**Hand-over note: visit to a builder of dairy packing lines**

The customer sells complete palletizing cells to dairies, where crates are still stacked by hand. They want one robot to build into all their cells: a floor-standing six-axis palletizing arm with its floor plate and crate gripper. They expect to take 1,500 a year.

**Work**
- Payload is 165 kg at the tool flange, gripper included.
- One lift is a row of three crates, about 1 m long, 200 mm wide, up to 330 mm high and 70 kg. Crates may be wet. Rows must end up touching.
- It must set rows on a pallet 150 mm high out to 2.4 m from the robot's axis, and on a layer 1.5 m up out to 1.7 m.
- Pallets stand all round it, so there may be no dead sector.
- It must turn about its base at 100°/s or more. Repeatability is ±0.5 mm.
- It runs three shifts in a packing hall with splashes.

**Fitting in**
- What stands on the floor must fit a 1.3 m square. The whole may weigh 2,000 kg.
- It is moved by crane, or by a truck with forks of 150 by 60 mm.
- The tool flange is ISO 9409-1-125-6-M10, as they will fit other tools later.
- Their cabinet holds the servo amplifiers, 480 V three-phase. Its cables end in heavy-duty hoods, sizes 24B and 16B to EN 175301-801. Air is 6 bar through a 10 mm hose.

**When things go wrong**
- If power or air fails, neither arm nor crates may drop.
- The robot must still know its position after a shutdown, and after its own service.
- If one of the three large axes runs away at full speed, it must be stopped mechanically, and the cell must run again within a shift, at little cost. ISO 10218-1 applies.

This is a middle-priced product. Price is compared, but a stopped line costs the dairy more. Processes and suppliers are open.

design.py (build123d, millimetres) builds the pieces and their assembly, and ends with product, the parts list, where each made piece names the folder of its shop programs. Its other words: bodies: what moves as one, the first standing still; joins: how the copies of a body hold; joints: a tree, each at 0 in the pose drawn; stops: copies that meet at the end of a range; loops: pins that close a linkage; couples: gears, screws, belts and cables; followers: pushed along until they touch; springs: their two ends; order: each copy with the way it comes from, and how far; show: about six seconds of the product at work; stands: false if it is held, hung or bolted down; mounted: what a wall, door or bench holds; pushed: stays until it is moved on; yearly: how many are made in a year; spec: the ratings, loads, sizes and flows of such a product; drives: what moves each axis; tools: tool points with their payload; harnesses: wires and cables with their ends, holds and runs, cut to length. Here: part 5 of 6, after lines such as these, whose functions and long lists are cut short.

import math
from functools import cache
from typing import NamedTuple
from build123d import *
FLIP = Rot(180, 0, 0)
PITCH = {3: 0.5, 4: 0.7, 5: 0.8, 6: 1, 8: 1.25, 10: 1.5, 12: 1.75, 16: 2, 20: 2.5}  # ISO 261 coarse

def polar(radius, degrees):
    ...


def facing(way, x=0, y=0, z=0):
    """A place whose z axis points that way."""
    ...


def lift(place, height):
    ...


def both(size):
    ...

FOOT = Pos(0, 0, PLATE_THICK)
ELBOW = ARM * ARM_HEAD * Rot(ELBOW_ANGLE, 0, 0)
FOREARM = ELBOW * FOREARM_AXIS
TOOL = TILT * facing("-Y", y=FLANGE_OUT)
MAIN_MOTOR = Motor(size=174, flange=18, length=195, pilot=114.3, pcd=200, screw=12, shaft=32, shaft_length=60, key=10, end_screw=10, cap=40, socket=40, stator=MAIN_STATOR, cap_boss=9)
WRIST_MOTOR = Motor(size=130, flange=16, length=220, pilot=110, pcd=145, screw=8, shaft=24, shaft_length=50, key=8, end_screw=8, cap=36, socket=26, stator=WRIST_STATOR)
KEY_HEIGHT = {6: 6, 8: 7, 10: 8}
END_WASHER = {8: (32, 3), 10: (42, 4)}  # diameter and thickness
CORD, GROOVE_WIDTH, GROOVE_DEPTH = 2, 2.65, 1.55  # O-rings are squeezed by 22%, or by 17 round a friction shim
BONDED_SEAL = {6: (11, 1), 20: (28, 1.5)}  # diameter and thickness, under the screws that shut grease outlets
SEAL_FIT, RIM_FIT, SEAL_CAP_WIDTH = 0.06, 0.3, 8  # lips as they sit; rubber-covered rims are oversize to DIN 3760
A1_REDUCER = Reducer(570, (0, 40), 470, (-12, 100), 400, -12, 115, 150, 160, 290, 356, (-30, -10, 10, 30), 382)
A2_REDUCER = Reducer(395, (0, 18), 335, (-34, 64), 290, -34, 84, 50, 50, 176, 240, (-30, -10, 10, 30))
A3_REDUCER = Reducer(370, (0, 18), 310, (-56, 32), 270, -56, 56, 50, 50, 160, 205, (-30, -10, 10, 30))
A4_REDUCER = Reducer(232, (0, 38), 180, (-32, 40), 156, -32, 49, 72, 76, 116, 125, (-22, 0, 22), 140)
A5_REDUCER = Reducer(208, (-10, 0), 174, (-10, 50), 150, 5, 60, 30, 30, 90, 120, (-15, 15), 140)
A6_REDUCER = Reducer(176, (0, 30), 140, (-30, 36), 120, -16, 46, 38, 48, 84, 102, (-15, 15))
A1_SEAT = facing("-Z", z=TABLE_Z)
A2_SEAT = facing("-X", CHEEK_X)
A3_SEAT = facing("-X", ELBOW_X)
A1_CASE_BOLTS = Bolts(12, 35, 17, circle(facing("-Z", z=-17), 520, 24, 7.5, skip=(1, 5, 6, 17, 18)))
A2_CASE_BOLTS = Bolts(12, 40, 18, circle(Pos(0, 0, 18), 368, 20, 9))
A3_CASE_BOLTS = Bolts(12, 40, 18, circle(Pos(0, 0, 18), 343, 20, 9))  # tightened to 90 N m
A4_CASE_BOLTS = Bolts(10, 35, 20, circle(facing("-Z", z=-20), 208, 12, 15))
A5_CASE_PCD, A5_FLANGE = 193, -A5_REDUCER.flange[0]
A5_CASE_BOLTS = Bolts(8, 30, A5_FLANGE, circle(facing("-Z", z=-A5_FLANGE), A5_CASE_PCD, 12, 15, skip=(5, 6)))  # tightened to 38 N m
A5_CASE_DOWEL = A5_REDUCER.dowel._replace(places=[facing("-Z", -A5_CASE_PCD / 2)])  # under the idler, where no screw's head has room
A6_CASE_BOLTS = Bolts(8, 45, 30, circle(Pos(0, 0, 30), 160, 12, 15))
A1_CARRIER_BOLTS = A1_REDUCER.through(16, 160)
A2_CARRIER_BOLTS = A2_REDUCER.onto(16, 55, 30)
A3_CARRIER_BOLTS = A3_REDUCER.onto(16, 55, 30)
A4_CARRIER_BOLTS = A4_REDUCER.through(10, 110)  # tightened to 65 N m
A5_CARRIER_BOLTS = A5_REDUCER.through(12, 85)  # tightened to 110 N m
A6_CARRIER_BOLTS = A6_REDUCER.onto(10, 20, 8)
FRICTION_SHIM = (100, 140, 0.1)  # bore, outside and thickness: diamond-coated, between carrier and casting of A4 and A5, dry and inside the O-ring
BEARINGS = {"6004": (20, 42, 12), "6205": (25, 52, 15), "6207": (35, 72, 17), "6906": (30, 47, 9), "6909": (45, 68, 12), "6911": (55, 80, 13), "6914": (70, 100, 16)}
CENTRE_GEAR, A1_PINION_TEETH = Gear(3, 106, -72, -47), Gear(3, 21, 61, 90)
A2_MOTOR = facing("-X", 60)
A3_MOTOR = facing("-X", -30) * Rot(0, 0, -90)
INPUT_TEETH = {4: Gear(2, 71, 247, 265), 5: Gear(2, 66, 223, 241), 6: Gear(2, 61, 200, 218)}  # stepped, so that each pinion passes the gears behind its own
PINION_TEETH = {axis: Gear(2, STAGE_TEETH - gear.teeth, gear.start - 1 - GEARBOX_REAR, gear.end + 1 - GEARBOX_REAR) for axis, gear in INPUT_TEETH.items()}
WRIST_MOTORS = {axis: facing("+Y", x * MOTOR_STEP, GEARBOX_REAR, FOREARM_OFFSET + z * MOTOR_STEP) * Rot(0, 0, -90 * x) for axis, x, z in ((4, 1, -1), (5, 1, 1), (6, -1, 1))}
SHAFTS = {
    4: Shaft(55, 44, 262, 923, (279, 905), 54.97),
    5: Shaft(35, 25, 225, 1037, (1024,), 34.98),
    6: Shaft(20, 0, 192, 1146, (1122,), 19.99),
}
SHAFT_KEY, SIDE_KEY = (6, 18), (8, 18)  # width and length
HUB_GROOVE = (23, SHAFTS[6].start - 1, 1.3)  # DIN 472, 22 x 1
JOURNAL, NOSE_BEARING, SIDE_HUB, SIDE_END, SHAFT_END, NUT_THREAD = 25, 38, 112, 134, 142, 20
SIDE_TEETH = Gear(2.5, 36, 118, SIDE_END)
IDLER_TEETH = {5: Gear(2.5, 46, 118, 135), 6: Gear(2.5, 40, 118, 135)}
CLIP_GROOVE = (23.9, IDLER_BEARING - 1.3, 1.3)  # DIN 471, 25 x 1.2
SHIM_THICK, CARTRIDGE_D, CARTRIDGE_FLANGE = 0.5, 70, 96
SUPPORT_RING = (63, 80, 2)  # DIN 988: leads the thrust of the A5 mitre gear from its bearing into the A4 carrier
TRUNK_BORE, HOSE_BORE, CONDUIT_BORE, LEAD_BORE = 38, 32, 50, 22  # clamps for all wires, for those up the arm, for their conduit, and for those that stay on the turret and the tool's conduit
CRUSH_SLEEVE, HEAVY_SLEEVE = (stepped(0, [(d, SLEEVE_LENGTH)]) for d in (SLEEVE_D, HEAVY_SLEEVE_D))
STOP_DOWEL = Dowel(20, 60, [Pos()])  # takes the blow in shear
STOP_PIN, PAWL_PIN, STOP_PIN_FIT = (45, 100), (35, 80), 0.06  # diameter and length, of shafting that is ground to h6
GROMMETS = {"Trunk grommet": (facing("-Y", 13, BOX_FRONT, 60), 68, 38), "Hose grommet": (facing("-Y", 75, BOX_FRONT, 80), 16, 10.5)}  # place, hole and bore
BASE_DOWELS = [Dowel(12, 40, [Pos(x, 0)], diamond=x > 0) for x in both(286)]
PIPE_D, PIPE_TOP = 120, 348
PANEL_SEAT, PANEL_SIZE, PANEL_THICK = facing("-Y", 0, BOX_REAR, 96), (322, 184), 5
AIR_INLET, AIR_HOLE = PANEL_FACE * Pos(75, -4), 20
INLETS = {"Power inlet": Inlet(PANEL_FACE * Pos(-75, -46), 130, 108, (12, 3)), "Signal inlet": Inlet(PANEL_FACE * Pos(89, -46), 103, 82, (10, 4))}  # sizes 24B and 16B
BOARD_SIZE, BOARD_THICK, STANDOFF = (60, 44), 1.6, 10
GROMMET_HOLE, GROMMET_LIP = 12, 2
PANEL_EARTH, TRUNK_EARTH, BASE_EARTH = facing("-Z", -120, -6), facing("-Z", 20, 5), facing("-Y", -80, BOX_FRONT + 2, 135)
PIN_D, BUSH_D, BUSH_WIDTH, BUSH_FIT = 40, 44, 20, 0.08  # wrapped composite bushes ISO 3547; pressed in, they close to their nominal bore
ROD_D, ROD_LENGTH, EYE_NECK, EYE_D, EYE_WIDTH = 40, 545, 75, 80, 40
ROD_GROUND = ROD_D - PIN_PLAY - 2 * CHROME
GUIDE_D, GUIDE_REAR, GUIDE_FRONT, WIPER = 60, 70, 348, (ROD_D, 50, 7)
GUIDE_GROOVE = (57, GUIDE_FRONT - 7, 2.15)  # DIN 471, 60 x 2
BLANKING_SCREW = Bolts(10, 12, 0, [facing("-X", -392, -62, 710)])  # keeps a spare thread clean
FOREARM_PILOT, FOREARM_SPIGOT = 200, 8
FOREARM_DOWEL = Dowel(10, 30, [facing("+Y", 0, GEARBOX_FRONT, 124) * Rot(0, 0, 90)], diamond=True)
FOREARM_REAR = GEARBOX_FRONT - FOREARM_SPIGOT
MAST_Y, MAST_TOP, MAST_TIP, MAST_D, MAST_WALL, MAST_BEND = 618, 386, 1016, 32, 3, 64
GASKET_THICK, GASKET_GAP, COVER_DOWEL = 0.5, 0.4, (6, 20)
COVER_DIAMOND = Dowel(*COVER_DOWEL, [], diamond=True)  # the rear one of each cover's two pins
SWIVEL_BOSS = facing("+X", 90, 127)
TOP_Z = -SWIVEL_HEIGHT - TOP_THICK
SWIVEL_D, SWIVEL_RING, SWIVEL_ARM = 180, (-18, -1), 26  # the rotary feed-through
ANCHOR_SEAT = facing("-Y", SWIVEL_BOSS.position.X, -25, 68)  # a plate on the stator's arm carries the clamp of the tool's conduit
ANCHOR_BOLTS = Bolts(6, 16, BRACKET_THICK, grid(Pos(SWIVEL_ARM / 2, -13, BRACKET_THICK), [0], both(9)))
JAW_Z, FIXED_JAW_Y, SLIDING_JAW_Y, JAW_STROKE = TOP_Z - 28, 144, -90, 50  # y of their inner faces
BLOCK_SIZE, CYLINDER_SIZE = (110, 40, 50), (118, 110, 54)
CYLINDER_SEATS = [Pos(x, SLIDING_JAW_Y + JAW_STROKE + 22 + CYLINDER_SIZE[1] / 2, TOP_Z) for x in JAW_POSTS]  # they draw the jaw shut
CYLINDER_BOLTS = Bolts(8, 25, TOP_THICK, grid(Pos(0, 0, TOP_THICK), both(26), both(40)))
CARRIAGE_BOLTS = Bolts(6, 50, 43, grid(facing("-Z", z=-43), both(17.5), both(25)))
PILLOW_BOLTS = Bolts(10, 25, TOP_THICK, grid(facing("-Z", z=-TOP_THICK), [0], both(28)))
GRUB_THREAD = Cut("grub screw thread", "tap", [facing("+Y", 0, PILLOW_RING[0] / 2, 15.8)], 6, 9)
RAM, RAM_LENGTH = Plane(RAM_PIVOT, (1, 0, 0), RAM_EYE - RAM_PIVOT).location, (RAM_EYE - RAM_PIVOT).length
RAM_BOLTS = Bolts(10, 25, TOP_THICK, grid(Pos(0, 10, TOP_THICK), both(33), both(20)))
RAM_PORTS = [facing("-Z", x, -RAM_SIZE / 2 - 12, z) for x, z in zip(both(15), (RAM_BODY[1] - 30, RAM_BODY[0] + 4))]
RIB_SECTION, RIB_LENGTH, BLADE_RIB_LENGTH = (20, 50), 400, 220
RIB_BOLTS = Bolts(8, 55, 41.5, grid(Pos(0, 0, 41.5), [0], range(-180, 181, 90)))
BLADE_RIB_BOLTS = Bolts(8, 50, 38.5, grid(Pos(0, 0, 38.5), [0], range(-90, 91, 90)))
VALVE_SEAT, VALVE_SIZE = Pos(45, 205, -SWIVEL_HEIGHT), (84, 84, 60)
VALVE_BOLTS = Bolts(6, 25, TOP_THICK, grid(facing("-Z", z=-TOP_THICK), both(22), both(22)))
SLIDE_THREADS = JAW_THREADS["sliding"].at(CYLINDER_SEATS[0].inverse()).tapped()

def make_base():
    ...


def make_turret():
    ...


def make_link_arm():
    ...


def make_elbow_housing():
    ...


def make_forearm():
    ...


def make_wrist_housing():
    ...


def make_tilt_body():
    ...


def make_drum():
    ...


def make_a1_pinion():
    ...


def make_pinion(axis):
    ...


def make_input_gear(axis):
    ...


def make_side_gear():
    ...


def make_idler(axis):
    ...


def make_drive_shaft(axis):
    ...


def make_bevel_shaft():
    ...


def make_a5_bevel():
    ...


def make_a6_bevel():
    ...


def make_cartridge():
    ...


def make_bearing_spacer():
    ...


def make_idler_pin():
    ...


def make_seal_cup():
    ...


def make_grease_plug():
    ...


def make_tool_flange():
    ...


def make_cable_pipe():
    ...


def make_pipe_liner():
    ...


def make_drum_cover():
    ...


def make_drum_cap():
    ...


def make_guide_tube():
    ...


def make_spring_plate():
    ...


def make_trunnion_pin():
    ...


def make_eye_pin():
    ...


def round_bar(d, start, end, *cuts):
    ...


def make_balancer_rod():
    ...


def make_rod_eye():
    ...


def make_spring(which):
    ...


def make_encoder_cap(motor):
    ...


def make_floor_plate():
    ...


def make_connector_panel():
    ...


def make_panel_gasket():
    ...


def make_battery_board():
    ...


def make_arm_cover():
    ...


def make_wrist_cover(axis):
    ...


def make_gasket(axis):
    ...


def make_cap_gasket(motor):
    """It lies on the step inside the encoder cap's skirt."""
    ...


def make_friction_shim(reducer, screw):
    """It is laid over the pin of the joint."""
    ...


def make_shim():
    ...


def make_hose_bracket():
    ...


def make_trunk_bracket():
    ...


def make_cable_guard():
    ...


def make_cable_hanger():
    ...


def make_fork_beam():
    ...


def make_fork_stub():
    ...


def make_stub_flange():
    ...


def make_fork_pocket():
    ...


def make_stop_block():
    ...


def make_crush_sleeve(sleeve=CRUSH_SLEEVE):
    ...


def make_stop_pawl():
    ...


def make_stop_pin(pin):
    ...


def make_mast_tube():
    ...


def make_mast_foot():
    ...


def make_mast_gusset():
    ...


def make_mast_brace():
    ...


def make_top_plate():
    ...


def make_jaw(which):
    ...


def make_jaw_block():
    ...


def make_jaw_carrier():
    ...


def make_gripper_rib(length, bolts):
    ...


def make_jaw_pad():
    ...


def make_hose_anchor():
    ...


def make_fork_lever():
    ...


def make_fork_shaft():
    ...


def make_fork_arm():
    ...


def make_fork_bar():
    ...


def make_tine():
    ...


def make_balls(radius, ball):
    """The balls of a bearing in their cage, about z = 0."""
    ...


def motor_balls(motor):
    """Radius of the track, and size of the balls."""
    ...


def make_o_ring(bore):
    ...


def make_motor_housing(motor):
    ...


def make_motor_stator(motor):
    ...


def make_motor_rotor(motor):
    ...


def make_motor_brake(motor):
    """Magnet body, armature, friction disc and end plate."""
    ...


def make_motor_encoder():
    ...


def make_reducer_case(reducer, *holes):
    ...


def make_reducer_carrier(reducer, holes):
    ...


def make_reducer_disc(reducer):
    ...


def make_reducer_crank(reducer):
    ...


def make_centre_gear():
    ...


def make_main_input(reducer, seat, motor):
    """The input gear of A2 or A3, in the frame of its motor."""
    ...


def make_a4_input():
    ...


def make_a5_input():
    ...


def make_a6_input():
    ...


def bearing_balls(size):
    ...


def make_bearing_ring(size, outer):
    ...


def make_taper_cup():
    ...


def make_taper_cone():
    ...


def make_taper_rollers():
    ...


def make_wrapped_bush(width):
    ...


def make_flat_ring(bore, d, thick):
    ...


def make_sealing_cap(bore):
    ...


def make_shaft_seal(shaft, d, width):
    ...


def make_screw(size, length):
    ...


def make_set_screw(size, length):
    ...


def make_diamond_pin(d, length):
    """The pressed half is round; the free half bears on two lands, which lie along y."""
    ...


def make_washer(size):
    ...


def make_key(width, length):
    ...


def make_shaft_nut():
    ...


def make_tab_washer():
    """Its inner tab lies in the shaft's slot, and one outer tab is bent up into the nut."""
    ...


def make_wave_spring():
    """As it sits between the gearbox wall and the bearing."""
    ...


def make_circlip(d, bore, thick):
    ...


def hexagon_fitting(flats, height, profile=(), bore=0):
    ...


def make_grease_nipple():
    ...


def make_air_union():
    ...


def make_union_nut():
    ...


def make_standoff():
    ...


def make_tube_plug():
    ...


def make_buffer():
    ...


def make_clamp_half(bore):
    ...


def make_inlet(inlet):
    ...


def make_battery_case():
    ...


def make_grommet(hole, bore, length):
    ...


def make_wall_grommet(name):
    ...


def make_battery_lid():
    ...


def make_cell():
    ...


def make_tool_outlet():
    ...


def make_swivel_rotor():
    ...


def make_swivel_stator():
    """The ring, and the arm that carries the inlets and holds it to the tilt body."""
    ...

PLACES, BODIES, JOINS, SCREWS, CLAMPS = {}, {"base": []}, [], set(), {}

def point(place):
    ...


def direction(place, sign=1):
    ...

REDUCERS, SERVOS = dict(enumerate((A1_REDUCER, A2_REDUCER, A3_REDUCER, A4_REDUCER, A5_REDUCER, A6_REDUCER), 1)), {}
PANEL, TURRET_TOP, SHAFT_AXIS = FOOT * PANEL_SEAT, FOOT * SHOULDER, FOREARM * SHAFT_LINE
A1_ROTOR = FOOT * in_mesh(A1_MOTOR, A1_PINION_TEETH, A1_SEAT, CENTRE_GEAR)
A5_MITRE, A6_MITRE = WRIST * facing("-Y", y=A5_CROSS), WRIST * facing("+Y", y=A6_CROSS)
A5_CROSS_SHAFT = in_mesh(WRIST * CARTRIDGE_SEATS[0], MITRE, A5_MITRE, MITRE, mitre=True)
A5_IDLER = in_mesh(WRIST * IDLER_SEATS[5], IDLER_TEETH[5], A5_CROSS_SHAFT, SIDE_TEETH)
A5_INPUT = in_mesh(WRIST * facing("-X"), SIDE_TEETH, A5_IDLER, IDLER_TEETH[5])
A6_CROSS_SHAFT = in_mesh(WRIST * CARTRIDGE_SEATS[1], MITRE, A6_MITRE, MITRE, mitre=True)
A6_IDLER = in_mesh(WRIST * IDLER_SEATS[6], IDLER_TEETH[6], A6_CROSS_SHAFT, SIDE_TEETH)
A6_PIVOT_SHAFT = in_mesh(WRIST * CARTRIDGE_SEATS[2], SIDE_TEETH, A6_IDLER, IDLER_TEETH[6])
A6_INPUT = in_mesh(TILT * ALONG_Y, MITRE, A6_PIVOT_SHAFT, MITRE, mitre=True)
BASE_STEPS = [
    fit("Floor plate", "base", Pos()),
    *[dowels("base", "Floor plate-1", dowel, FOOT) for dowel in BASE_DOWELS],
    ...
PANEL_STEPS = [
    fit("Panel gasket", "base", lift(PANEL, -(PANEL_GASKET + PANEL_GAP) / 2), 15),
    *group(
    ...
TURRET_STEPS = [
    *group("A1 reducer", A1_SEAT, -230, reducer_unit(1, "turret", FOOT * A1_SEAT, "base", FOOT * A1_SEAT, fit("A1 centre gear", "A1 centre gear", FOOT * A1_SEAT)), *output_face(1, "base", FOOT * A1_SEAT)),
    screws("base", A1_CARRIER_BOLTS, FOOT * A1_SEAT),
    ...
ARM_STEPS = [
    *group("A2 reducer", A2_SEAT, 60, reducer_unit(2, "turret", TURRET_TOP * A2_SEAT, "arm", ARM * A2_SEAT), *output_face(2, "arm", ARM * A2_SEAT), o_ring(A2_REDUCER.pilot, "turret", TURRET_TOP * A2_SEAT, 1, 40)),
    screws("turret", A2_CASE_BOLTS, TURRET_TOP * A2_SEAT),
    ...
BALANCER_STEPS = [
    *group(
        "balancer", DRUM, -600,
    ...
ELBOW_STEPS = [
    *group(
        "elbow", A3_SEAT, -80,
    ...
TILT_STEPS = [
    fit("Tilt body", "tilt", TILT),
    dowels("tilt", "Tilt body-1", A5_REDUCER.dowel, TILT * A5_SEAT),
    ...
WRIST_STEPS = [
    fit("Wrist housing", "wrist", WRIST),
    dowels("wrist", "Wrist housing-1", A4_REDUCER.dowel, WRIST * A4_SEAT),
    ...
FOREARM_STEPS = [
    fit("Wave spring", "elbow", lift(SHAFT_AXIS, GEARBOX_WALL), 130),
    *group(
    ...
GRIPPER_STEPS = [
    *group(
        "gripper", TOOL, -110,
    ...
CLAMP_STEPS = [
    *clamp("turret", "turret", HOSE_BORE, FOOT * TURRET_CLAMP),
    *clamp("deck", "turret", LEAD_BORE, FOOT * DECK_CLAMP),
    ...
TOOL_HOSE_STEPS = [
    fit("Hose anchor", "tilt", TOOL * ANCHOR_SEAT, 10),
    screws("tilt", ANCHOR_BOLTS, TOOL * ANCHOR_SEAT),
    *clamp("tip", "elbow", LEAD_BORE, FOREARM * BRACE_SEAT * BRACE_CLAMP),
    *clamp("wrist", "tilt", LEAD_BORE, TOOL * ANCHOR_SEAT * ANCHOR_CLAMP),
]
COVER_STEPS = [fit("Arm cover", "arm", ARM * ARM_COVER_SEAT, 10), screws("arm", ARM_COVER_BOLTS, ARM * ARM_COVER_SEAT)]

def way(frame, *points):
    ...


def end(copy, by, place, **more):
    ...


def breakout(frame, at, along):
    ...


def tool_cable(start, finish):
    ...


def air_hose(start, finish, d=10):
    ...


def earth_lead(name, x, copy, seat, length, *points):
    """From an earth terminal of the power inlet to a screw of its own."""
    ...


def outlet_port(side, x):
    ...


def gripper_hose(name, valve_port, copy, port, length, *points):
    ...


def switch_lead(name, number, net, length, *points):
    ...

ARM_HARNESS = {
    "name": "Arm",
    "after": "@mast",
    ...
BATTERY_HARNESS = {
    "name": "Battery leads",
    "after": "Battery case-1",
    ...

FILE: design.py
EARTH_LEADS = [
    earth_lead("Panel earth", -46, "Connector panel-1", PANEL * PANEL_EARTH * Rot(0, 0, 220), 170, (-120, -30, -50), (-90, 30, -45)),
    earth_lead("Base earth", 46, "Base-1", FOOT * BASE_EARTH * Rot(0, 0, -90), 265, (-35, 0, -50), (-10, 55, -100)),
]

SWIVEL_INLETS = TOOL * facing("+X", SWIVEL_BOSS.position.X + SWIVEL_ARM, 0, 57)
TIE_X = MAST_D / 2 + 9
TIE_SIDE, TIE_DOWN = polar(TIE_X, 230)
TOOL_HARNESS = {
    "name": "Tool hose",
    "after": "Hose anchor-1",
    "ends": {
        "outlet": end("Tool outlet-1", "M12 8", outlet_port(1, -12)),
        "outlet air": end("Tool outlet-1", "fitting", outlet_port(1, 12)),
        "swivel": end("Swivel stator-1", "M12 8", SWIVEL_INLETS * Pos(-12, 0)),
        "swivel air": end("Swivel stator-1", "fitting", SWIVEL_INLETS * Pos(12, 0)),
    },
    "holds": {
        "foot": breakout(FOREARM, (0, MAST_Y + TIE_X, 260), (0, 0, 1)) | {"tie": "Mast tube-1"},
        "top": breakout(FOREARM, (TIE_SIDE, MAST_Y + 130, MAST_TOP + TIE_DOWN), (0, 1, 0)) | {"tie": "Mast tube-1"},
        "tip": CLAMPS["tip"],
        "wrist": CLAMPS["wrist"],
        "start": breakout(FOREARM, (150, 305, 120), (-0.2, 0.9, 0.3)),
    },
    "runs": [
        ["outlet", 95, "start"],
        ["outlet air", 115, "start"],
        {"via": ["start", 500, *way(FOREARM, (110, 400, 115), (75, 560, 105), (45, 645, 150)), "foot", 170, *way(FOREARM, (-8, MAST_Y + 55, MAST_TOP - 48)), "top", 260, "tip"], "cover": "sleeve"},
        {"via": ["tip", 1700, *way(TOOL, (70, 25, 510), (170, 380, 330), (310, 500, 160), (400, 200, 90)), "wrist"], "cover": "dark blue conduit 17"},
        ["wrist", 88, "swivel"],
        ["wrist", 130, "swivel air"],
    ],
    "cables": [tool_cable("outlet", "swivel"), air_hose("outlet air", "swivel air", 8)],
}

SWIVEL_OUTLETS = [Rot(0, 0, angle) * facing("+Y", 0, SWIVEL_D / 2, -29.5) for angle in (25, 45)]
VALVE_INLETS = [facing("-X", -VALVE_SIZE[0] / 2, y, 20) for y in (4, 30)]
VALVE_CABLE = {
    "name": "Valve cable",
    "ends": {"swivel": end("Swivel rotor-1", "M12 8", TOOL * SWIVEL_OUTLETS[0]), "valves": end("Valve box-1", "M12 8", TOOL * VALVE_SEAT * VALVE_INLETS[0])},
    "runs": [["swivel", 125, *way(TOOL, (-85, 180, -25)), "valves"]],
    "cables": [tool_cable("swivel", "valves")],
}

GRIPPER_HOSES = [
    gripper_hose("Supply hose", VALVE_INLETS[1], "Swivel rotor-1", SWIVEL_OUTLETS[1], 300, (-90, 230, -25), (-120, 140, -28)),
    *[
        gripper_hose(
            f"Jaw hose {number}{letter}", facing("+Y", side * 10, VALVE_SIZE[1] / 2, 32 + step), f"Cylinder body-{number}",
            seat * facing("+X" if side > 0 else "-X", side * CYLINDER_SIZE[0] / 2, step, JAW_Z - TOP_Z), length + step, (45 + side * 60, 310 + step, step - 10), (side * 230, 220 + step, -25), (side * 325, 70 + step, -45),
        )
        for number, side, seat, length in zip((1, 2), both(1), CYLINDER_SEATS, (610, 530))
        for letter, step in zip("AB", both(15))
    ],
    *[
        gripper_hose(f"Fork hose {letter}", facing("+Y", -30, VALVE_SIZE[1] / 2, 32 + step), "Fork cylinder-1", RAM * port, length, (15, 350 + step, step - 20), (step, 350 + step, -165))
        for letter, step, port, length in zip("AB", both(15), RAM_PORTS, (540, 450))
    ],
]

SWITCH_LEADS = [
    switch_lead("Jaw switch", 1, "JAW_SHUT", 375, (180, 200, -25), (275, 125, -30), (300, 120, -85), (262, 118, -125)),
    switch_lead("Fork switch", 2, "FORK_SHUT", 460, (150, 270, -10), (90, 350, -60), (40, 320, -165)),
]

HARNESSES = [ARM_HARNESS, *EARTH_LEADS, BATTERY_HARNESS, TOOL_HARNESS, VALVE_CABLE, *GRIPPER_HOSES, *SWITCH_LEADS]

# ---------------------------------------------------------------- pieces, joints and gearing

WHITE, BLACK, RED, GREY = "#f1efe9 paint", "#1d1d1f paint", "#b01e28 plastic", "#77746c paint"
STEEL, OXIDE, ANODISED, HARD_ANODISED = "bright steel", "blackened steel", "aluminium", "#7d7a6e anodised aluminium"
RATIOS = {1: 36, 2: 204, 3: 193, 4: 41, 5: 57, 6: 49}
REDUCER_GRAMS = {  # case, carrier, disc, crank and input gear
    1: (54000, 45000, 8700, 1700, 14000), 2: (17000, 42000, 6500, 1300, 800), 3: (13000, 32000, 4800, 1000, 1000),
    4: (6500, 6000, 900, 200, 1700), 5: (3000, 5200, 750, 280, 380), 6: (3400, 3400, 560, 130, 150),
}
# N m rated and peak, and degrees a second at most. Rated is at most 88% of stall torque times ratio; it is held without end up to 40% of the speed, and for the seconds of a move above that
RATINGS = {1: (3900, 9800, 110), 2: (5400, 13500, 110), 3: (5000, 12500, 110), 4: (1100, 2700, 150), 5: (1000, 2500, 150), 6: (500, 1250, 220)}
CASE_HOLES = {1: A1_CASE_BOLTS.tapped(), 2: A2_CASE_BOLTS.clear(), 3: A3_CASE_BOLTS.clear(), 4: A4_CASE_BOLTS.tapped(), 5: A5_CASE_BOLTS.clear(), 6: A6_CASE_BOLTS.clear()}
CARRIER_HOLES = {1: A1_CARRIER_BOLTS.clear(), 2: A2_CARRIER_BOLTS.tapped(), 3: A3_CARRIER_BOLTS.tapped(), 4: A4_CARRIER_BOLTS.clear(), 5: A5_CARRIER_BOLTS.clear(), 6: A6_CARRIER_BOLTS.tapped()}
SEALS = {"Pipe seal": (PIPE_D, 150, 12), "Tube seal": (SHAFTS[4].d, 72, 8), "Tilt seal": (CARTRIDGE_D, 100, 10)}
PILOTS = [MAIN_MOTOR.pilot, WRIST_MOTOR.pilot, FOREARM_PILOT, A1_REDUCER.sealed, *[reducer.pilot for reducer in REDUCERS.values()]]
O_RINGS = [round(pilot) + CORD for pilot in PILOTS] + [bore - 2 * CORD for bore in (CARTRIDGE_D, PIPE_D, A4_REDUCER.pilot)]


def made(material, finish, *names):
    return {name: {"folder": name.lower().replace(" ", "_"), "material": material, "finish": finish} for name in names}


def threads(*cuts):
    found = [{"male": False, "d": cut.d, "pitch": PITCH[cut.d], "from": point(place), "to": point(lift(place, -cut.depth))} for cut in cuts if cut.kind == "tap" for place in cut.places]
    return {"threads": found} if found else {}


def thread(male, d, pitch, start, end):
    return {"male": male, "d": d, "pitch": pitch, "from": [0, 0, start], "to": [0, 0, end]}


def bought(name, grams, material="steel", finish=STEEL, **more):
    return {"bought": name, "material": material, "finish": finish, "grams": round(grams, 1 if grams < 5 else None), **more}


def motor_pieces(kind, motor, rating, housing, stator, rotor, brake):
    name = f"AC servo motor {motor.size} flange, {rating}, with shaft seal, 90 V brake and absolute encoder"
    return {
        f"{kind} motor housing": bought(name, housing, "aluminium", BLACK, **threads(motor.cap_bolts.at(motor.cap_seat).tapped())),
        f"{kind} motor stator": bought(name, stator, "electrical steel and copper", "copper"),
        f"{kind} motor rotor": bought(name, rotor, **threads(motor.end_thread)),
        f"{kind} motor brake": bought(name, brake, finish=OXIDE),
        f"{kind} motor encoder": bought(name, 200, "PBT", "black plastic"),
        f"{kind} motor balls": bought(name, 40),
    }


def reducer_pieces(axis):
    name = f"cycloidal reducer {REDUCERS[axis].d} mm, ratio {RATIOS[axis]}, {RATINGS[axis][0]} N m, with main bearings and output seal"
    case, carrier, disc, crank, gear = REDUCER_GRAMS[axis]
    nut_thread = {"threads": [thread(True, NUT_THREAD, 1, SHAFT_END, SIDE_END - 2)]} if axis == 5 else {}
    return {
        f"A{axis} reducer case": bought(name, case, finish=BLACK if axis < 4 else WHITE, **threads(CASE_HOLES[axis])),
        f"A{axis} reducer carrier": bought(name, carrier, **threads(CARRIER_HOLES[axis])),
        f"A{axis} cycloid disc": bought(name, disc),
        f"A{axis} crank": bought(name, crank),
        "A1 centre gear" if axis == 1 else f"A{axis} input gear": bought(name, gear, **nut_thread),
    }


def dowel_piece(dowel):
    d, length = dowel.d, dowel.length
    if dowel.diamond:
        return bought(f"hardened diamond locating pin {d} m6 x {length}, steel, straight, half its length relieved", d * d * length / 200)
    return bought(f"hardened dowel pin {d} m6 x {length}, steel, ISO 8734", d * d * length / 162)


def bearing_pieces(size):
    bore, d, width = BEARINGS[size]
    name, grams = f"deep groove ball bearing {size}, {bore} x {d} x {width}" + ", sealed" * (size == "6909"), 0.004 * (d * d - bore * bore) * width
    return {f"Bearing {size} {part}": bought(name, share * grams, "bearing steel 100Cr6") for part, share in (("outer ring", 0.5), ("inner ring", 0.34), ("balls", 0.11))}


TAPER_BEARING, BATTERY_CASE = "tapered roller bearing with steel cage, bore 25, outside 47, width 15", "battery case for four R20 cells, with lid and leads"
CYLINDER, PILLOW = "guided air cylinder, bore 40, stroke 50, magnetic piston", "tapped-base pillow block UCPA205"
FORK_CYLINDER = "air cylinder ISO 15552, bore 80, stroke 80, magnetic piston, end cushions of 20 J, with exhaust throttles, rod end, rear clevis and foot"
RAIL = "profile rail and carriage 25, long, cut to 180, 32.7 kN"
SWIVEL = "rotary feed-through for flange ISO 9409-1-125, with one air way and a slip ring of eight ways"
VALVES = "enclosed valve terminal, two 5/2 double-solenoid valves 24 V 2 W that stay as they are when off, with non-return valve, hand exhaust valve, throttle silencers and two M8 inputs"
PIECES = {
    **made("ductile iron", BLACK, "Base"),
    **made("ductile iron", WHITE, "Turret", "Link arm", "Balancer drum"),
    **made("aluminium A356", WHITE, "Elbow housing", "Forearm", "Wrist housing", "Tilt body"),  # A356-T6: solution-treated and aged before machining
    **made("mild steel S235", GREY, "Floor plate"),
    **made("mild steel S235", BLACK, "Fork beam", "Fork pocket", "Fork stub", "Stub flange", "Connector panel", "Trunk bracket", "Hose anchor"),
    **made("mild steel S235", WHITE, "Arm cover", "Cable guard", "Cable hanger", "Hose bracket", "Mast foot", "Mast tube", "Mast gusset", "Mast brace", "Crush sleeve"),
    **made("steel C45", WHITE, "Drum cover", "Drum cap", "Stop block", "Trunnion pin"),
    **made("steel C45", OXIDE, "Cable pipe", "Stop pawl", "Guide tube", "Spring plate", "Rod eye", "Eye pin", "Bearing cartridge", "Bearing spacer", "Idler pin", "Tool flange", "Grease plug"),
    **made("hardened shaft steel", "chrome", "Balancer rod"),
    **made("hardened shaft steel", STEEL, "Stop pin", "Pawl pin", "A4 drive tube", "Fork shaft"),
    **made("steel C45", STEEL, "A5 drive tube", "A6 drive shaft"),
    **made("case-hardening steel 16MnCr5", STEEL, "A1 pinion", "A4 pinion", "A5 pinion", "A6 pinion", "A4 shaft gear", "A5 shaft gear", "A6 shaft gear"),
    **made("case-hardening steel 16MnCr5", STEEL, "A5 mitre gear", "A6 mitre gear", "Mitre shaft", "Side gear", "A5 idler gear", "A6 idler gear"),
    **made("aluminium 6061-T6", WHITE, "A5 gear cover", "A6 gear cover"),
    **made("aluminium 6061-T6", HARD_ANODISED, "Top plate", "Fixed jaw", "Sliding jaw", "Jaw block", "Jaw carrier", "Gripper rib", "Blade rib", "Fork arm", "Fork lever", "Fork bar"),
    **made("aluminium 6061-T6", "aluminium", "Seal cup"),
    **made("rubber NBR", "black rubber", "A5 cover gasket", "A6 cover gasket", "Panel gasket", "Main cap gasket", "Wrist cap gasket", "Jaw pad"),
    **made("stainless steel 304", "stainless steel", "Shim", "Tine"),
    **made("acetal (POM)", "black plastic", "Pipe liner"),
    **made("spring steel", OXIDE, "Outer spring", "Middle spring", "Inner spring"),
    **made("PC-ABS V0", RED, "Main encoder cap", "Wrist encoder cap"),
    **made("FR4", "green", "Battery board"),
    **made("mild steel S235", WHITE, "Heavy crush sleeve"),
    **motor_pieces("Main", MAIN_MOTOR, "480 V 5 kW, 30 N m and 17.7 A at stall, 75 N m peak, 4000 rpm at most", 8600, 7200, 6250, 4300),
    **motor_pieces("Wrist", WRIST_MOTOR, "480 V 2.5 kW, 12 N m and 7.1 A at stall, 30 N m peak, 4000 rpm at most", 3300, 4700, 2600, 1200),
    **{name: piece for axis in REDUCERS for name, piece in reducer_pieces(axis).items()},
    **{name: piece for size in BEARINGS for name, piece in bearing_pieces(size).items()},
    **{f"Taper bearing {part}": bought(TAPER_BEARING, grams, "bearing steel 100Cr6") for part, grams in (("cup", 36), ("cone", 44), ("rollers", 24))},
    **{name: bought(f"wrapped composite bush {PIN_D} x {BUSH_D} x {width}", 2 * width, "mild steel strip with sintered bronze and PTFE lining") for name, width in (("Trunnion bush", BUSH_WIDTH), ("Eye bush", EYE_WIDTH), ("Guide bush", EYE_WIDTH))},
    "Rod wiper": bought("rod wiper {} x {} x {}, press-in, nbr".format(*WIPER), 12, "rubber", "black rubber"),
    "Support ring": bought("shim ring DIN 988 {} x {} x {}".format(*SUPPORT_RING), 30),
    "A4 friction shim": bought("diamond-coated steel friction shim {} x {} x {}, with nine holes 11 and one 7".format(*FRICTION_SHIM), 5),
    "A5 friction shim": bought("diamond-coated steel friction shim {} x {} x {}, with six holes 13.5 and one 7".format(*FRICTION_SHIM), 5),
    f"Sealing cap {A6_REDUCER.bore}": bought(f"rubber-covered steel sealing cap {A6_REDUCER.bore} x {SEAL_CAP_WIDTH}, nbr", 13, "rubber", "black rubber"),
    **{f"Bonded seal M{size}": bought(f"bonded seal M{size}, {size + 0.7} x {d} x {thick}, nitrile, 400 bar", d * d * thick / 340) for size, (d, thick) in BONDED_SEAL.items()},
    **{name: bought("rotary shaft seal {} x {} x {}, type A, nbr".format(*size), size[1] / 2, "rubber", "black rubber") for name, size in SEALS.items()},
    **{f"O-ring {bore}": {"bought": f"ORING {bore}x{CORD}"} for bore in O_RINGS},
    **{f"Screw M{size}x{length}": {"bought": f"ISO4762 M{size}x{length}", "finish": "zinc steel" if (size, length) in (A3_CASE_BOLTS[:2], BLANKING_SCREW[:2]) else OXIDE} for size, length in sorted(SCREWS)},
    **{f"End washer M{size}": bought(f"hardened shaft end washer {size + 0.4} x {d} x {thick}", d * d * thick / 175) for size, (d, thick) in END_WASHER.items()},
    **{f"Key {width}x{length}": bought(f"parallel key DIN6885 A {width} x {KEY_HEIGHT[width]} x {length}, steel C45", width - 1, "steel C45") for width, length in (SHAFT_KEY, SIDE_KEY)},
    "Shaft nut": bought("shaft nut KM4, M20 x 1", 19, threads=[thread(False, NUT_THREAD, 1, 0, 6)]),
    "Tab washer": bought("tab washer MB4, DIN 5406, 20 x 36 x 1", 4),
    "Circlip": bought("shaft circlip DIN 471 25 x 1.2, groove 23.9 x 1.3", 2, "spring steel", OXIDE, flexible=True),
    "Circlip 60": bought("shaft circlip DIN 471 60 x 2, groove 57 x 2.15", 13, "spring steel", OXIDE, flexible=True),
    "Circlip 22": bought("bore circlip DIN 472 22 x 1, groove 23 x 1.3", 1.1, "spring steel", OXIDE, flexible=True),
    "Wave spring": bought("bearing preload wave spring washer for bore 47, free height 5.5, 60 N/mm: 150 N at its fitted 3", 2, "spring steel", OXIDE),
    "Stud": {"bought": "ROD M20x60"},  # set with locking compound, as are nuts and set screws
    "Set screw": {"bought": "ISO4026 M10x20"},
    "Tine screw": {"bought": "ISO4026 M8x16"},
    "Grub screw": {"bought": "ISO4026 M6x8"},
    "Nut M6": {"bought": "ISO4032 M6"},
    "Cover dowel": {"bought": "ISO2338 {}x{}".format(*COVER_DOWEL)},
    "Dowel": {"bought": "ISO2338 10x70"},
    "Cross pin": {"bought": "ISO2338 8x50"},
    **{dowel.name: dowel_piece(dowel) for dowel in (A6_REDUCER.dowel, COVER_DIAMOND, FOREARM_DOWEL, *BASE_DOWELS, STOP_DOWEL)},
    "Grease nipple": bought("grease nipple M6, DIN 71412 A, straight", 3, threads=[thread(True, 6, PITCH[6], 0, -5.5)]),
    "Tube plug": bought("ribbed end plug for tube 32 x 3", 6, "LDPE", "#d8d6d0 plastic"),
    "Buffer": bought("plug-in buffer for tube 40 x 3.5, polyurethane rubber 95 Shore A", 7, "rubber", "black rubber"),
    **{f"Clamp half {bore}": bought(f"two-piece block clamp for conduit {bore}", bore, "PP", "#d8d6d0 plastic") for bore in (TRUNK_BORE, HOSE_BORE, CONDUIT_BORE, LEAD_BORE)},
    "Power inlet": bought("heavy-duty connector 24B, bulkhead housing with six modules: 12 contacts 40 A, 12 contacts 16 A, both 500 V, and 12 contacts 10 A", 380, "aluminium", GREY),
    "Signal inlet": bought("heavy-duty connector 16B, bulkhead housing with insert of 40 contacts 10 A", 240, "aluminium", GREY),
    "Air union": bought("rotary bulkhead push-in union M20 x 1 for hose 10", 70, "brass", "chrome", threads=[thread(True, AIR_HOLE, 1, 0, -20)]),

    "Union nut": bought("thin nut M20 x 1", 6, "brass", "chrome", threads=[thread(False, AIR_HOLE, 1, 0, 3)]),
    "Standoff": bought("hexagon standoff M3 x 10, male and female", 2, "brass", "brass", threads=[thread(True, 3, PITCH[3], 0, -5), thread(False, 3, PITCH[3], STANDOFF, STANDOFF - 7)]),
    "Battery case": bought(BATTERY_CASE, 150, "ABS", "black plastic"),
    "Battery lid": bought(BATTERY_CASE, 32, "ABS", "black plastic"),
    "Grommet": bought("flanged sleeve grommet 12 x 8 x 9", 0.9, "rubber", "black rubber"),
    **{name: bought(f"slit flanged sleeve grommet {hole} x {bore} x 12", hole * hole / 220, "rubber", "black rubber") for name, (_, hole, bore) in GROMMETS.items()},
    "Cell": bought("alkaline cell LR20, 1.5 V", 140),
    "Tool outlet": bought("tool outlet block with M12 socket and air port", 280, "aluminium", BLACK),
    "Swivel rotor": bought(SWIVEL, 2100, "aluminium", ANODISED),
    "Swivel stator": bought(SWIVEL, 850, "aluminium", BLACK, **threads(ANCHOR_BOLTS.at(ANCHOR_SEAT).tapped())),
    "Valve box": bought(VALVES, 750, "aluminium", WHITE, **threads(VALVE_BOLTS.tapped())),
    "Cylinder body": bought(CYLINDER, 1500, "aluminium", ANODISED, **threads(CYLINDER_BOLTS.tapped())),
    "Cylinder slide": bought(CYLINDER, 1300, **threads(SLIDE_THREADS)),
    "Fork cylinder": bought(FORK_CYLINDER, 3000, "aluminium", ANODISED),
    "Fork piston": bought(FORK_CYLINDER, 1500),
    "Clevis foot": bought(FORK_CYLINDER, 620, "aluminium", ANODISED, **threads(RAM_BOLTS.tapped())),
    "Cylinder switch": bought("magnetic cylinder switch 24 V PNP, with slot clamp, lead and M8 plug", 8, "PA6", "black plastic"),
    "Pillow block": bought(PILLOW, 650, "cast iron", GREY, **threads(PILLOW_BOLTS.tapped())),
    "Pillow block ring": bought(PILLOW, 200, "bearing steel 100Cr6", **threads(GRUB_THREAD)),
    "Profile rail": bought(RAIL, 580, "bearing steel"),
    "Carriage": bought(RAIL, 690, "bearing steel", **threads(CARRIAGE_BOLTS.tapped(8))),
}


def hinge(name, on, place, moves=None, span=None, pose=0):
    joint = {"name": name, "type": "hinge", "on": on, "moves": moves or name, "at": point(place), "axis": direction(place)}
    return joint | ({"range": [end - pose for end in span]} if span else {})


def geared(name, on, place, drive, ratio, follower, driver, unit=False):
    return hinge(name, on, place), {"follows": name, "drive": drive, "ratio": ratio, "between": [follower, driver]} | ({"unit": True} if unit else {})


def rear_stage(name, on, axis, drive):
    return geared(name, on, ELBOW * WRIST_MOTORS[axis], drive, -INPUT_TEETH[axis].teeth / PINION_TEETH[axis].teeth, f"A{axis} pinion-1", f"A{axis} shaft gear-1")


# The trains of A5 and A6 pass through the axes before them, and so turn with these too. A couple has one driver, so a joint named "cage" adds each such share.
STEP = {axis: -SIDE_TEETH.teeth / gear.teeth for axis, gear in IDLER_TEETH.items()}
TRAINS = [
    geared("A1 centre gear", "turret", FOOT * A1_SEAT, "A1", RATIOS[1], "A1 centre gear-1", "A1 crank-1", unit=True),
    geared("A1 rotor", "turret", A1_ROTOR, "A1 centre gear", -CENTRE_GEAR.teeth / A1_PINION_TEETH.teeth, "A1 pinion-1", "A1 centre gear-1"),
    geared("A2 rotor", "turret", TURRET_TOP * A2_MOTOR, "A2", RATIOS[2], "A2 input gear-1", "A2 crank-1", unit=True),
    geared("A3 rotor", "elbow", ELBOW * A3_MOTOR, "A3", RATIOS[3], "A3 input gear-1", "A3 crank-1", unit=True),
    geared("A4 shaft", "elbow", lift(SHAFT_AXIS, FOREARM_REAR), "A4", RATIOS[4], "A4 input gear-1", "A4 crank-1", unit=True),
    rear_stage("A4 rotor", "elbow", 4, "A4 shaft"),
    geared("A5 input", "wrist", A5_INPUT, "A5", -RATIOS[5], "A5 input gear-1", "A5 crank-1", unit=True),
    geared("A5 idler", "wrist", A5_IDLER, "A5 input", STEP[5], "A5 idler gear-1", "Side gear-1"),
    geared("A5 cross shaft", "wrist", A5_CROSS_SHAFT, "A5 idler", 1 / STEP[5], "Side gear-2", "A5 idler gear-1"),
    geared("A5 shaft", "wrist", A5_MITRE * FLIP, "A5 cross shaft", 1, "A5 mitre gear-1", "Mitre shaft-2"),
    rear_stage("A5 motor cage", "elbow", 5, "A4"),
    rear_stage("A5 rotor", "A5 motor cage", 5, "A5 shaft"),
    geared("A6 input", "tilt", A6_INPUT, "A6", RATIOS[6], "A6 input gear-1", "A6 crank-1", unit=True),
    geared("A6 pivot shaft", "tilt", A6_PIVOT_SHAFT, "A6 input", -1, "Mitre shaft-3", "Mitre shaft-1"),
    geared("A6 idler cage", "wrist", A6_IDLER, "A5", STEP[6], "A6 idler gear-1", "Side gear-3"),
    geared("A6 idler", "A6 idler cage", A6_IDLER, "A6 pivot shaft", STEP[6], "A6 idler gear-1", "Side gear-3"),
    geared("A6 cross cage", "wrist", A6_CROSS_SHAFT, "A6 idler cage", 1 / STEP[6], "Side gear-4", "A6 idler gear-1"),
    geared("A6 cross shaft", "A6 cross cage", A6_CROSS_SHAFT, "A6 idler", 1 / STEP[6], "Side gear-4", "A6 idler gear-1"),
    geared("A6 shaft cage", "wrist", A6_MITRE, "A6 cross cage", -1, "A6 mitre gear-1", "Mitre shaft-4"),
    geared("A6 shaft", "A6 shaft cage", A6_MITRE, "A6 cross shaft", -1, "A6 mitre gear-1", "Mitre shaft-4"),
    rear_stage("A6 front motor cage", "elbow", 6, "A4"),
    rear_stage("A6 rear motor cage", "A6 front motor cage", 6, "A6 shaft cage"),
    rear_stage("A6 rotor", "A6 rear motor cage", 6, "A6 shaft"),
]


def reach(swing, lean, elbow, turn):
    """A pose in which the gripper hangs plumb."""
    return {"A1": swing, "A2": lean, "A3": elbow, "A4": 0, "A5": lean - elbow, "A6": turn}


def copies(name, piece):
    return [place * piece for place in PLACES[name]]


if __name__ == "__main__":
    assembly = Compound(children=[
        *copies("Base", make_base()),  # Base
        *copies("Turret", make_turret()),  # Turret
        *copies("Link arm", make_link_arm()),  # Link arm
        *copies("Balancer drum", make_drum()),  # Balancer drum
        *copies("Elbow housing", make_elbow_housing()),  # Elbow housing
        *copies("Forearm", make_forearm()),  # Forearm
        *copies("Wrist housing", make_wrist_housing()),  # Wrist housing
        *copies("Tilt body", make_tilt_body()),  # Tilt body
        *copies("Floor plate", make_floor_plate()),  # Floor plate
        *copies("Fork beam", make_fork_beam()),  # Fork beam
        *copies("Fork pocket", make_fork_pocket()),  # Fork pocket
        *copies("Fork stub", make_fork_stub()),  # Fork stub
        *copies("Stub flange", make_stub_flange()),  # Stub flange
        *copies("Connector panel", make_connector_panel()),  # Connector panel
        *copies("Arm cover", make_arm_cover()),  # Arm cover
        *copies("Hose bracket", make_hose_bracket()),  # Hose bracket
        *copies("Cable guard", make_cable_guard()),  # Cable guard
        *copies("Cable hanger", make_cable_hanger()),  # Cable hanger
        *copies("Trunk bracket", make_trunk_bracket()),  # Trunk bracket
        *copies("Hose anchor", make_hose_anchor()),  # Hose anchor
        *copies("Mast foot", make_mast_foot()),  # Mast foot
        *copies("Mast tube", make_mast_tube()),  # Mast tube
        *copies("Mast gusset", make_mast_gusset()),  # Mast gusset
        *copies("Mast brace", make_mast_brace()),  # Mast brace
        *copies("Drum cover", make_drum_cover()),  # Drum cover
        *copies("Drum cap", make_drum_cap()),  # Drum cap
        *copies("Stop block", make_stop_block()),  # Stop block
        *copies("Crush sleeve", make_crush_sleeve()),  # Crush sleeve
        *copies("Heavy crush sleeve", make_crush_sleeve(HEAVY_SLEEVE)),  # Heavy crush sleeve
        *copies("Stop pawl", make_stop_pawl()),  # Stop pawl
        *copies("Stop pin", make_stop_pin(STOP_PIN)),  # Stop pin
        *copies("Pawl pin", make_stop_pin(PAWL_PIN)),  # Pawl pin
        *copies("Trunnion pin", make_trunnion_pin()),  # Trunnion pin
        *copies("Cable pipe", make_cable_pipe()),  # Cable pipe
        *copies("Pipe liner", make_pipe_liner()),  # Pipe liner
        *copies("Spring plate", make_spring_plate()),  # Spring plate
        *copies("Rod eye", make_rod_eye()),  # Rod eye
        *copies("Eye pin", make_eye_pin()),  # Eye pin
        *copies("Bearing cartridge", make_cartridge()),  # Bearing cartridge
        *copies("Bearing spacer", make_bearing_spacer()),  # Bearing spacer
        *copies("Idler pin", make_idler_pin()),  # Idler pin
        *copies("Tool flange", make_tool_flange()),  # Tool flange
        *copies("Grease plug", make_grease_plug()),  # Grease plug
        *copies("Balancer rod", make_balancer_rod()),  # Balancer rod
        *copies("A4 drive tube", make_drive_shaft(4)),  # A4 drive tube
        *copies("A5 drive tube", make_drive_shaft(5)),  # A5 drive tube
        *copies("A6 drive shaft", make_drive_shaft(6)),  # A6 drive shaft
        *copies("Fork shaft", make_fork_shaft()),  # Fork shaft
        *copies("A1 pinion", make_a1_pinion()),  # A1 pinion
        *copies("A4 pinion", make_pinion(4)),  # A4 pinion
        *copies("A5 pinion", make_pinion(5)),  # A5 pinion
        *copies("A6 pinion", make_pinion(6)),  # A6 pinion
        *copies("A4 shaft gear", make_input_gear(4)),  # A4 shaft gear
        *copies("A5 shaft gear", make_input_gear(5)),  # A5 shaft gear
        *copies("A6 shaft gear", make_input_gear(6)),  # A6 shaft gear
        *copies("A5 mitre gear", make_a5_bevel()),  # A5 mitre gear
        *copies("A6 mitre gear", make_a6_bevel()),  # A6 mitre gear
        *copies("Mitre shaft", make_bevel_shaft()),  # Mitre shaft
        *copies("Side gear", make_side_gear()),  # Side gear
        *copies("A5 idler gear", make_idler(5)),  # A5 idler gear
        *copies("A6 idler gear", make_idler(6)),  # A6 idler gear
        *copies("A5 gear cover", make_wrist_cover(5)),  # A5 gear cover
        *copies("A6 gear cover", make_wrist_cover(6)),  # A6 gear cover
        *copies("Top plate", make_top_plate()),  # Top plate
        *copies("Fixed jaw", make_jaw("fixed")),  # Fixed jaw
        *copies("Sliding jaw", make_jaw("sliding")),  # Sliding jaw
        *copies("Jaw block", make_jaw_block()),  # Jaw block
        *copies("Jaw carrier", make_jaw_carrier()),  # Jaw carrier
        *copies("Fork arm", make_fork_arm()),  # Fork arm
        *copies("Fork bar", make_fork_bar()),  # Fork bar
        *copies("Fork lever", make_fork_lever()),  # Fork lever
        *copies("Gripper rib", make_gripper_rib(RIB_LENGTH, RIB_BOLTS)),  # Gripper rib
        *copies("Blade rib", make_gripper_rib(BLADE_RIB_LENGTH, BLADE_RIB_BOLTS)),  # Blade rib
        *copies("Jaw pad", make_jaw_pad()),  # Jaw pad
        *copies("Seal cup", make_seal_cup()),  # Seal cup
        *copies("A5 cover gasket", make_gasket(5)),  # A5 cover gasket
        *copies("A6 cover gasket", make_gasket(6)),  # A6 cover gasket
        *copies("Panel gasket", make_panel_gasket()),  # Panel gasket
        *copies("Main cap gasket", make_cap_gasket(MAIN_MOTOR)),  # Main cap gasket
        *copies("Wrist cap gasket", make_cap_gasket(WRIST_MOTOR)),  # Wrist cap gasket
        *copies("Shim", make_shim()),  # Shim
        *copies("Tine", make_tine()),  # Tine
        *copies("Guide tube", make_guide_tube()),  # Guide tube
        *copies("Outer spring", make_spring("outer")),  # Outer spring
        *copies("Middle spring", make_spring("middle")),  # Middle spring
        *copies("Inner spring", make_spring("inner")),  # Inner spring
        *copies("Main encoder cap", make_encoder_cap(MAIN_MOTOR)),  # Main encoder cap
        *copies("Wrist encoder cap", make_encoder_cap(WRIST_MOTOR)),  # Wrist encoder cap
        *copies("Battery board", make_battery_board()),  # Battery board
        *copies("Main motor housing", make_motor_housing(MAIN_MOTOR)),  # Main motor housing
        *copies("Main motor stator", make_motor_stator(MAIN_MOTOR)),  # Main motor stator
        *copies("Main motor rotor", make_motor_rotor(MAIN_MOTOR)),  # Main motor rotor
        *copies("Main motor brake", make_motor_brake(MAIN_MOTOR)),  # Main motor brake
        *copies("Main motor encoder", make_motor_encoder()),  # Main motor encoder
        *copies("Main motor balls", make_balls(*motor_balls(MAIN_MOTOR))),  # Main motor balls
        *copies("Wrist motor housing", make_motor_housing(WRIST_MOTOR)),  # Wrist motor housing
        *copies("Wrist motor stator", make_motor_stator(WRIST_MOTOR)),  # Wrist motor stator
        *copies("Wrist motor rotor", make_motor_rotor(WRIST_MOTOR)),  # Wrist motor rotor
        *copies("Wrist motor brake", make_motor_brake(WRIST_MOTOR)),  # Wrist motor brake
        *copies("Wrist motor encoder", make_motor_encoder()),  # Wrist motor encoder
        *copies("Wrist motor balls", make_balls(*motor_balls(WRIST_MOTOR))),  # Wrist motor balls
        *copies("A1 reducer case", make_reducer_case(A1_REDUCER, CASE_HOLES[1])),  # A1 reducer case
        *copies("A1 reducer carrier", make_reducer_carrier(A1_REDUCER, CARRIER_HOLES[1])),  # A1 reducer carrier
        *copies("A1 cycloid disc", make_reducer_disc(A1_REDUCER)),  # A1 cycloid disc
        *copies("A1 crank", make_reducer_crank(A1_REDUCER)),  # A1 crank
        *copies("A1 centre gear", make_centre_gear()),  # A1 centre gear
        *copies("A2 reducer case", make_reducer_case(A2_REDUCER, CASE_HOLES[2])),  # A2 reducer case
        *copies("A2 reducer carrier", make_reducer_carrier(A2_REDUCER, CARRIER_HOLES[2])),  # A2 reducer carrier
        *copies("A2 cycloid disc", make_reducer_disc(A2_REDUCER)),  # A2 cycloid disc
        *copies("A2 crank", make_reducer_crank(A2_REDUCER)),  # A2 crank
        *copies("A2 input gear", make_main_input(A2_REDUCER, A2_SEAT, A2_MOTOR)),  # A2 input gear
        *copies("A3 reducer case", make_reducer_case(A3_REDUCER, CASE_HOLES[3])),  # A3 reducer case
        *copies("A3 reducer carrier", make_reducer_carrier(A3_REDUCER, CARRIER_HOLES[3])),  # A3 reducer carrier
        *copies("A3 cycloid disc", make_reducer_disc(A3_REDUCER)),  # A3 cycloid disc
        *copies("A3 crank", make_reducer_crank(A3_REDUCER)),  # A3 crank
        *copies("A3 input gear", make_main_input(A3_REDUCER, A3_SEAT, A3_MOTOR)),  # A3 input gear
        *copies("A4 reducer case", make_reducer_case(A4_REDUCER, CASE_HOLES[4])),  # A4 reducer case
        *copies("A4 reducer carrier", make_reducer_carrier(A4_REDUCER, CARRIER_HOLES[4])),  # A4 reducer carrier
        *copies("A4 cycloid disc", make_reducer_disc(A4_REDUCER)),  # A4 cycloid disc
        *copies("A4 crank", make_reducer_crank(A4_REDUCER)),  # A4 crank
        *copies("A4 input gear", make_a4_input()),  # A4 input gear
        *copies("A5 reducer case", make_reducer_case(A5_REDUCER, CASE_HOLES[5], A5_CASE_DOWEL.sliding()._replace(depth=A5_FLANGE))),  # A5 reducer case
        *copies("A5 reducer carrier", make_reducer_carrier(A5_REDUCER, CARRIER_HOLES[5])),  # A5 reducer carrier
        *copies("A5 cycloid disc", make_reducer_disc(A5_REDUCER)),  # A5 cycloid disc
        *copies("A5 crank", make_reducer_crank(A5_REDUCER)),  # A5 crank
        *copies("A5 input gear", make_a5_input()),  # A5 input gear
        *copies("A6 reducer case", make_reducer_case(A6_REDUCER, CASE_HOLES[6])),  # A6 reducer case
        *copies("A6 reducer carrier", make_reducer_carrier(A6_REDUCER, CARRIER_HOLES[6])),  # A6 reducer carrier
        *copies("A6 cycloid disc", make_reducer_disc(A6_REDUCER)),  # A6 cycloid disc
        *copies("A6 crank", make_reducer_crank(A6_REDUCER)),  # A6 crank
        *copies("A6 input gear", make_a6_input()),  # A6 input gear
        *copies("Bearing 6004 outer ring", make_bearing_ring("6004", outer=True)),  # Bearing 6004 outer ring
        *copies("Bearing 6004 inner ring", make_bearing_ring("6004", outer=False)),  # Bearing 6004 inner ring
        *copies("Bearing 6004 balls", make_balls(*bearing_balls("6004"))),  # Bearing 6004 balls
        *copies("Bearing 6205 outer ring", make_bearing_ring("6205", outer=True)),  # Bearing 6205 outer ring
        *copies("Bearing 6205 inner ring", make_bearing_ring("6205", outer=False)),  # Bearing 6205 inner ring
        *copies("Bearing 6205 balls", make_balls(*bearing_balls("6205"))),  # Bearing 6205 balls
        *copies("Bearing 6207 outer ring", make_bearing_ring("6207", outer=True)),  # Bearing 6207 outer ring
        *copies("Bearing 6207 inner ring", make_bearing_ring("6207", outer=False)),  # Bearing 6207 inner ring
        *copies("Bearing 6207 balls", make_balls(*bearing_balls("6207"))),  # Bearing 6207 balls
        *copies("Bearing 6906 outer ring", make_bearing_ring("6906", outer=True)),  # Bearing 6906 outer ring
        *copies("Bearing 6906 inner ring", make_bearing_ring("6906", outer=False)),  # Bearing 6906 inner ring
        *copies("Bearing 6906 balls", make_balls(*bearing_balls("6906"))),  # Bearing 6906 balls
        *copies("Bearing 6909 outer ring", make_bearing_ring("6909", outer=True)),  # Bearing 6909 outer ring
        *copies("Bearing 6909 inner ring", make_bearing_ring("6909", outer=False)),  # Bearing 6909 inner ring
        *copies("Bearing 6909 balls", make_balls(*bearing_balls("6909"))),  # Bearing 6909 balls
        *copies("Bearing 6911 outer ring", make_bearing_ring("6911", outer=True)),  # Bearing 6911 outer ring
        *copies("Bearing 6911 inner ring", make_bearing_ring("6911", outer=False)),  # Bearing 6911 inner ring
        *copies("Bearing 6911 balls", make_balls(*bearing_balls("6911"))),  # Bearing 6911 balls
        *copies("Bearing 6914 outer ring", make_bearing_ring("6914", outer=True)),  # Bearing 6914 outer ring
        *copies("Bearing 6914 inner ring", make_bearing_ring("6914", outer=False)),  # Bearing 6914 inner ring
        *copies("Bearing 6914 balls", make_balls(*bearing_balls("6914"))),  # Bearing 6914 balls
        *copies("Taper bearing cup", make_taper_cup()),  # Taper bearing cup
        *copies("Taper bearing cone", make_taper_cone()),  # Taper bearing cone
        *copies("Taper bearing rollers", make_taper_rollers()),  # Taper bearing rollers
        *copies("Trunnion bush", make_wrapped_bush(BUSH_WIDTH)),  # Trunnion bush
        *copies("Eye bush", make_wrapped_bush(EYE_WIDTH)),  # Eye bush
        *copies("Guide bush", make_wrapped_bush(EYE_WIDTH)),  # Guide bush
        *copies("Rod wiper", make_shaft_seal(ROD_GROUND, *WIPER[1:])),  # Rod wiper
        *copies("Support ring", make_flat_ring(*SUPPORT_RING)),  # Support ring
        *copies("A4 friction shim", make_friction_shim(A4_REDUCER, 10)),  # A4 friction shim
        *copies("A5 friction shim", make_friction_shim(A5_REDUCER, 12)),  # A5 friction shim
        *copies("Sealing cap 38", make_sealing_cap(A6_REDUCER.bore)),  # Sealing cap 38
        *copies("Bonded seal M6", make_flat_ring(6.7, *BONDED_SEAL[6])),  # Bonded seal M6
        *copies("Bonded seal M20", make_flat_ring(20.7, *BONDED_SEAL[20])),  # Bonded seal M20
        *copies("Pipe seal", make_shaft_seal(*SEALS["Pipe seal"])),  # Pipe seal
        *copies("Tube seal", make_shaft_seal(*SEALS["Tube seal"])),  # Tube seal
        *copies("Tilt seal", make_shaft_seal(*SEALS["Tilt seal"])),  # Tilt seal
        *copies("O-ring 116", make_o_ring(116)),  # O-ring 116
        *copies("O-ring 112", make_o_ring(112)),  # O-ring 112
        *copies("O-ring 202", make_o_ring(202)),  # O-ring 202
        *copies("O-ring 472", make_o_ring(472)),  # O-ring 472
        *copies("O-ring 384", make_o_ring(384)),  # O-ring 384
        *copies("O-ring 337", make_o_ring(337)),  # O-ring 337
        *copies("O-ring 312", make_o_ring(312)),  # O-ring 312
        *copies("O-ring 182", make_o_ring(182)),  # O-ring 182
        *copies("O-ring 176", make_o_ring(176)),  # O-ring 176
        *copies("O-ring 142", make_o_ring(142)),  # O-ring 142
        *copies("O-ring 66", make_o_ring(66)),  # O-ring 66
        *copies("Screw M3x6", make_screw(3, 6)),  # Screw M3x6
        *copies("Screw M4x10", make_screw(4, 10)),  # Screw M4x10
        *copies("Screw M5x6", make_screw(5, 6)),  # Screw M5x6
        *copies("Screw M5x8", make_screw(5, 8)),  # Screw M5x8
        *copies("Screw M5x45", make_screw(5, 45)),  # Screw M5x45
        *copies("Screw M6x10", make_screw(6, 10)),  # Screw M6x10
        *copies("Screw M6x12", make_screw(6, 12)),  # Screw M6x12
        *copies("Screw M6x16", make_screw(6, 16)),  # Screw M6x16
        *copies("Screw M6x20", make_screw(6, 20)),  # Screw M6x20
        *copies("Screw M6x25", make_screw(6, 25)),  # Screw M6x25
        *copies("Screw M6x50", make_screw(6, 50)),  # Screw M6x50
        *copies("Screw M6x60", make_screw(6, 60)),  # Screw M6x60
        *copies("Screw M6x65", make_screw(6, 65)),  # Screw M6x65
        *copies("Screw M6x80", make_screw(6, 80)),  # Screw M6x80
        *copies("Screw M8x16", make_screw(8, 16)),  # Screw M8x16
        *copies("Screw M8x20", make_screw(8, 20)),  # Screw M8x20
        *copies("Screw M8x25", make_screw(8, 25)),  # Screw M8x25
        *copies("Screw M8x30", make_screw(8, 30)),  # Screw M8x30
        *copies("Screw M8x35", make_screw(8, 35)),  # Screw M8x35
        *copies("Screw M8x45", make_screw(8, 45)),  # Screw M8x45
        *copies("Screw M8x50", make_screw(8, 50)),  # Screw M8x50
        *copies("Screw M8x55", make_screw(8, 55)),  # Screw M8x55
        *copies("Screw M8x70", make_screw(8, 70)),  # Screw M8x70
        *copies("Screw M10x12", make_screw(10, 12)),  # Screw M10x12
        *copies("Screw M10x20", make_screw(10, 20)),  # Screw M10x20
        *copies("Screw M10x25", make_screw(10, 25)),  # Screw M10x25
        *copies("Screw M10x30", make_screw(10, 30)),  # Screw M10x30
        *copies("Screw M10x35", make_screw(10, 35)),  # Screw M10x35
        *copies("Screw M10x50", make_screw(10, 50)),  # Screw M10x50
        *copies("Screw M10x70", make_screw(10, 70)),  # Screw M10x70
        *copies("Screw M10x110", make_screw(10, 110)),  # Screw M10x110
        *copies("Screw M12x35", make_screw(12, 35)),  # Screw M12x35
        *copies("Screw M12x40", make_screw(12, 40)),  # Screw M12x40
        *copies("Screw M12x85", make_screw(12, 85)),  # Screw M12x85
        *copies("Screw M16x45", make_screw(16, 45)),  # Screw M16x45
        *copies("Screw M16x55", make_screw(16, 55)),  # Screw M16x55
        *copies("Screw M16x100", make_screw(16, 100)),  # Screw M16x100
        *copies("Screw M16x160", make_screw(16, 160)),  # Screw M16x160
        *copies("Screw M20x30", make_screw(20, 30)),  # Screw M20x30
        *copies("Screw M20x50", make_screw(20, 50)),  # Screw M20x50
        *copies("Screw M20x55", make_screw(20, 55)),  # Screw M20x55
        *copies("End washer M8", make_washer(8)),  # End washer M8
        *copies("End washer M10", make_washer(10)),  # End washer M10
        *copies("Key 6x18", make_key(6, 18)),  # Key 6x18
        *copies("Key 8x18", make_key(8, 18)),  # Key 8x18
        *copies("Shaft nut", make_shaft_nut()),  # Shaft nut
        *copies("Tab washer", make_tab_washer()),  # Tab washer
        *copies("Circlip", make_circlip(30, CLIP_GROOVE[0], 1.2)),  # Circlip
        *copies("Circlip 60", make_circlip(68, GUIDE_GROOVE[0], 2)),  # Circlip 60
        *copies("Circlip 22", make_circlip(HUB_GROOVE[0], 17.6, 1)),  # Circlip 22
        *copies("Wave spring", make_wave_spring()),  # Wave spring
        *copies("Stud", round_bar(20, -60, 0)),  # Stud
        *copies("Set screw", make_set_screw(10, 20)),  # Set screw
        *copies("Tine screw", make_set_screw(8, 16)),  # Tine screw
        *copies("Grub screw", make_set_screw(6, 8)),  # Grub screw
        *copies("Nut M6", hexagon_fitting(10, 5.2, bore=6)),  # Nut M6
        *copies("Cover dowel", round_bar(COVER_DOWEL[0], 0, COVER_DOWEL[1])),  # Cover dowel
        *copies("Dowel", round_bar(10, 0, 70)),  # Dowel
        *copies("Cross pin", round_bar(8, 0, 50)),  # Cross pin
        *copies("Diamond pin 6x16", make_diamond_pin(6, 16)),  # Diamond pin 6x16
        *copies("Diamond pin 6x20", make_diamond_pin(6, 20)),  # Diamond pin 6x20
        *copies("Diamond pin 10x30", make_diamond_pin(10, 30)),  # Diamond pin 10x30
        *copies("Diamond pin 12x40", make_diamond_pin(12, 40)),  # Diamond pin 12x40
        *copies("Dowel 12x40", round_bar(12, 0, 40)),  # Dowel 12x40
        *copies("Dowel 20x60", round_bar(20, 0, 60)),  # Dowel 20x60
        *copies("Grease nipple", make_grease_nipple()),  # Grease nipple
        *copies("Tube plug", make_tube_plug()),  # Tube plug
        *copies("Buffer", make_buffer()),  # Buffer
        *copies("Clamp half 38", make_clamp_half(TRUNK_BORE)),  # Clamp half 38
        *copies("Clamp half 32", make_clamp_half(HOSE_BORE)),  # Clamp half 32

        *copies("Clamp half 50", make_clamp_half(CONDUIT_BORE)),  # Clamp half 50
        *copies("Clamp half 22", make_clamp_half(LEAD_BORE)),  # Clamp half 22
        *copies("Power inlet", make_inlet(INLETS["Power inlet"])),  # Power inlet
        *copies("Signal inlet", make_inlet(INLETS["Signal inlet"])),  # Signal inlet
        *copies("Air union", make_air_union()),  # Air union
        *copies("Union nut", make_union_nut()),  # Union nut
        *copies("Standoff", make_standoff()),  # Standoff
        *copies("Battery case", make_battery_case()),  # Battery case
        *copies("Battery lid", make_battery_lid()),  # Battery lid
        *copies("Grommet", make_grommet(GROMMET_HOLE, 8, PANEL_THICK + GROMMET_LIP)),  # Grommet
        *copies("Trunk grommet", make_wall_grommet("Trunk grommet")),  # Trunk grommet
        *copies("Hose grommet", make_wall_grommet("Hose grommet")),  # Hose grommet
        *copies("Cell", make_cell()),  # Cell
        *copies("Tool outlet", make_tool_outlet()),  # Tool outlet
        *copies("Swivel rotor", make_swivel_rotor()),  # Swivel rotor
        *copies("Swivel stator", make_swivel_stator()),  # Swivel stator
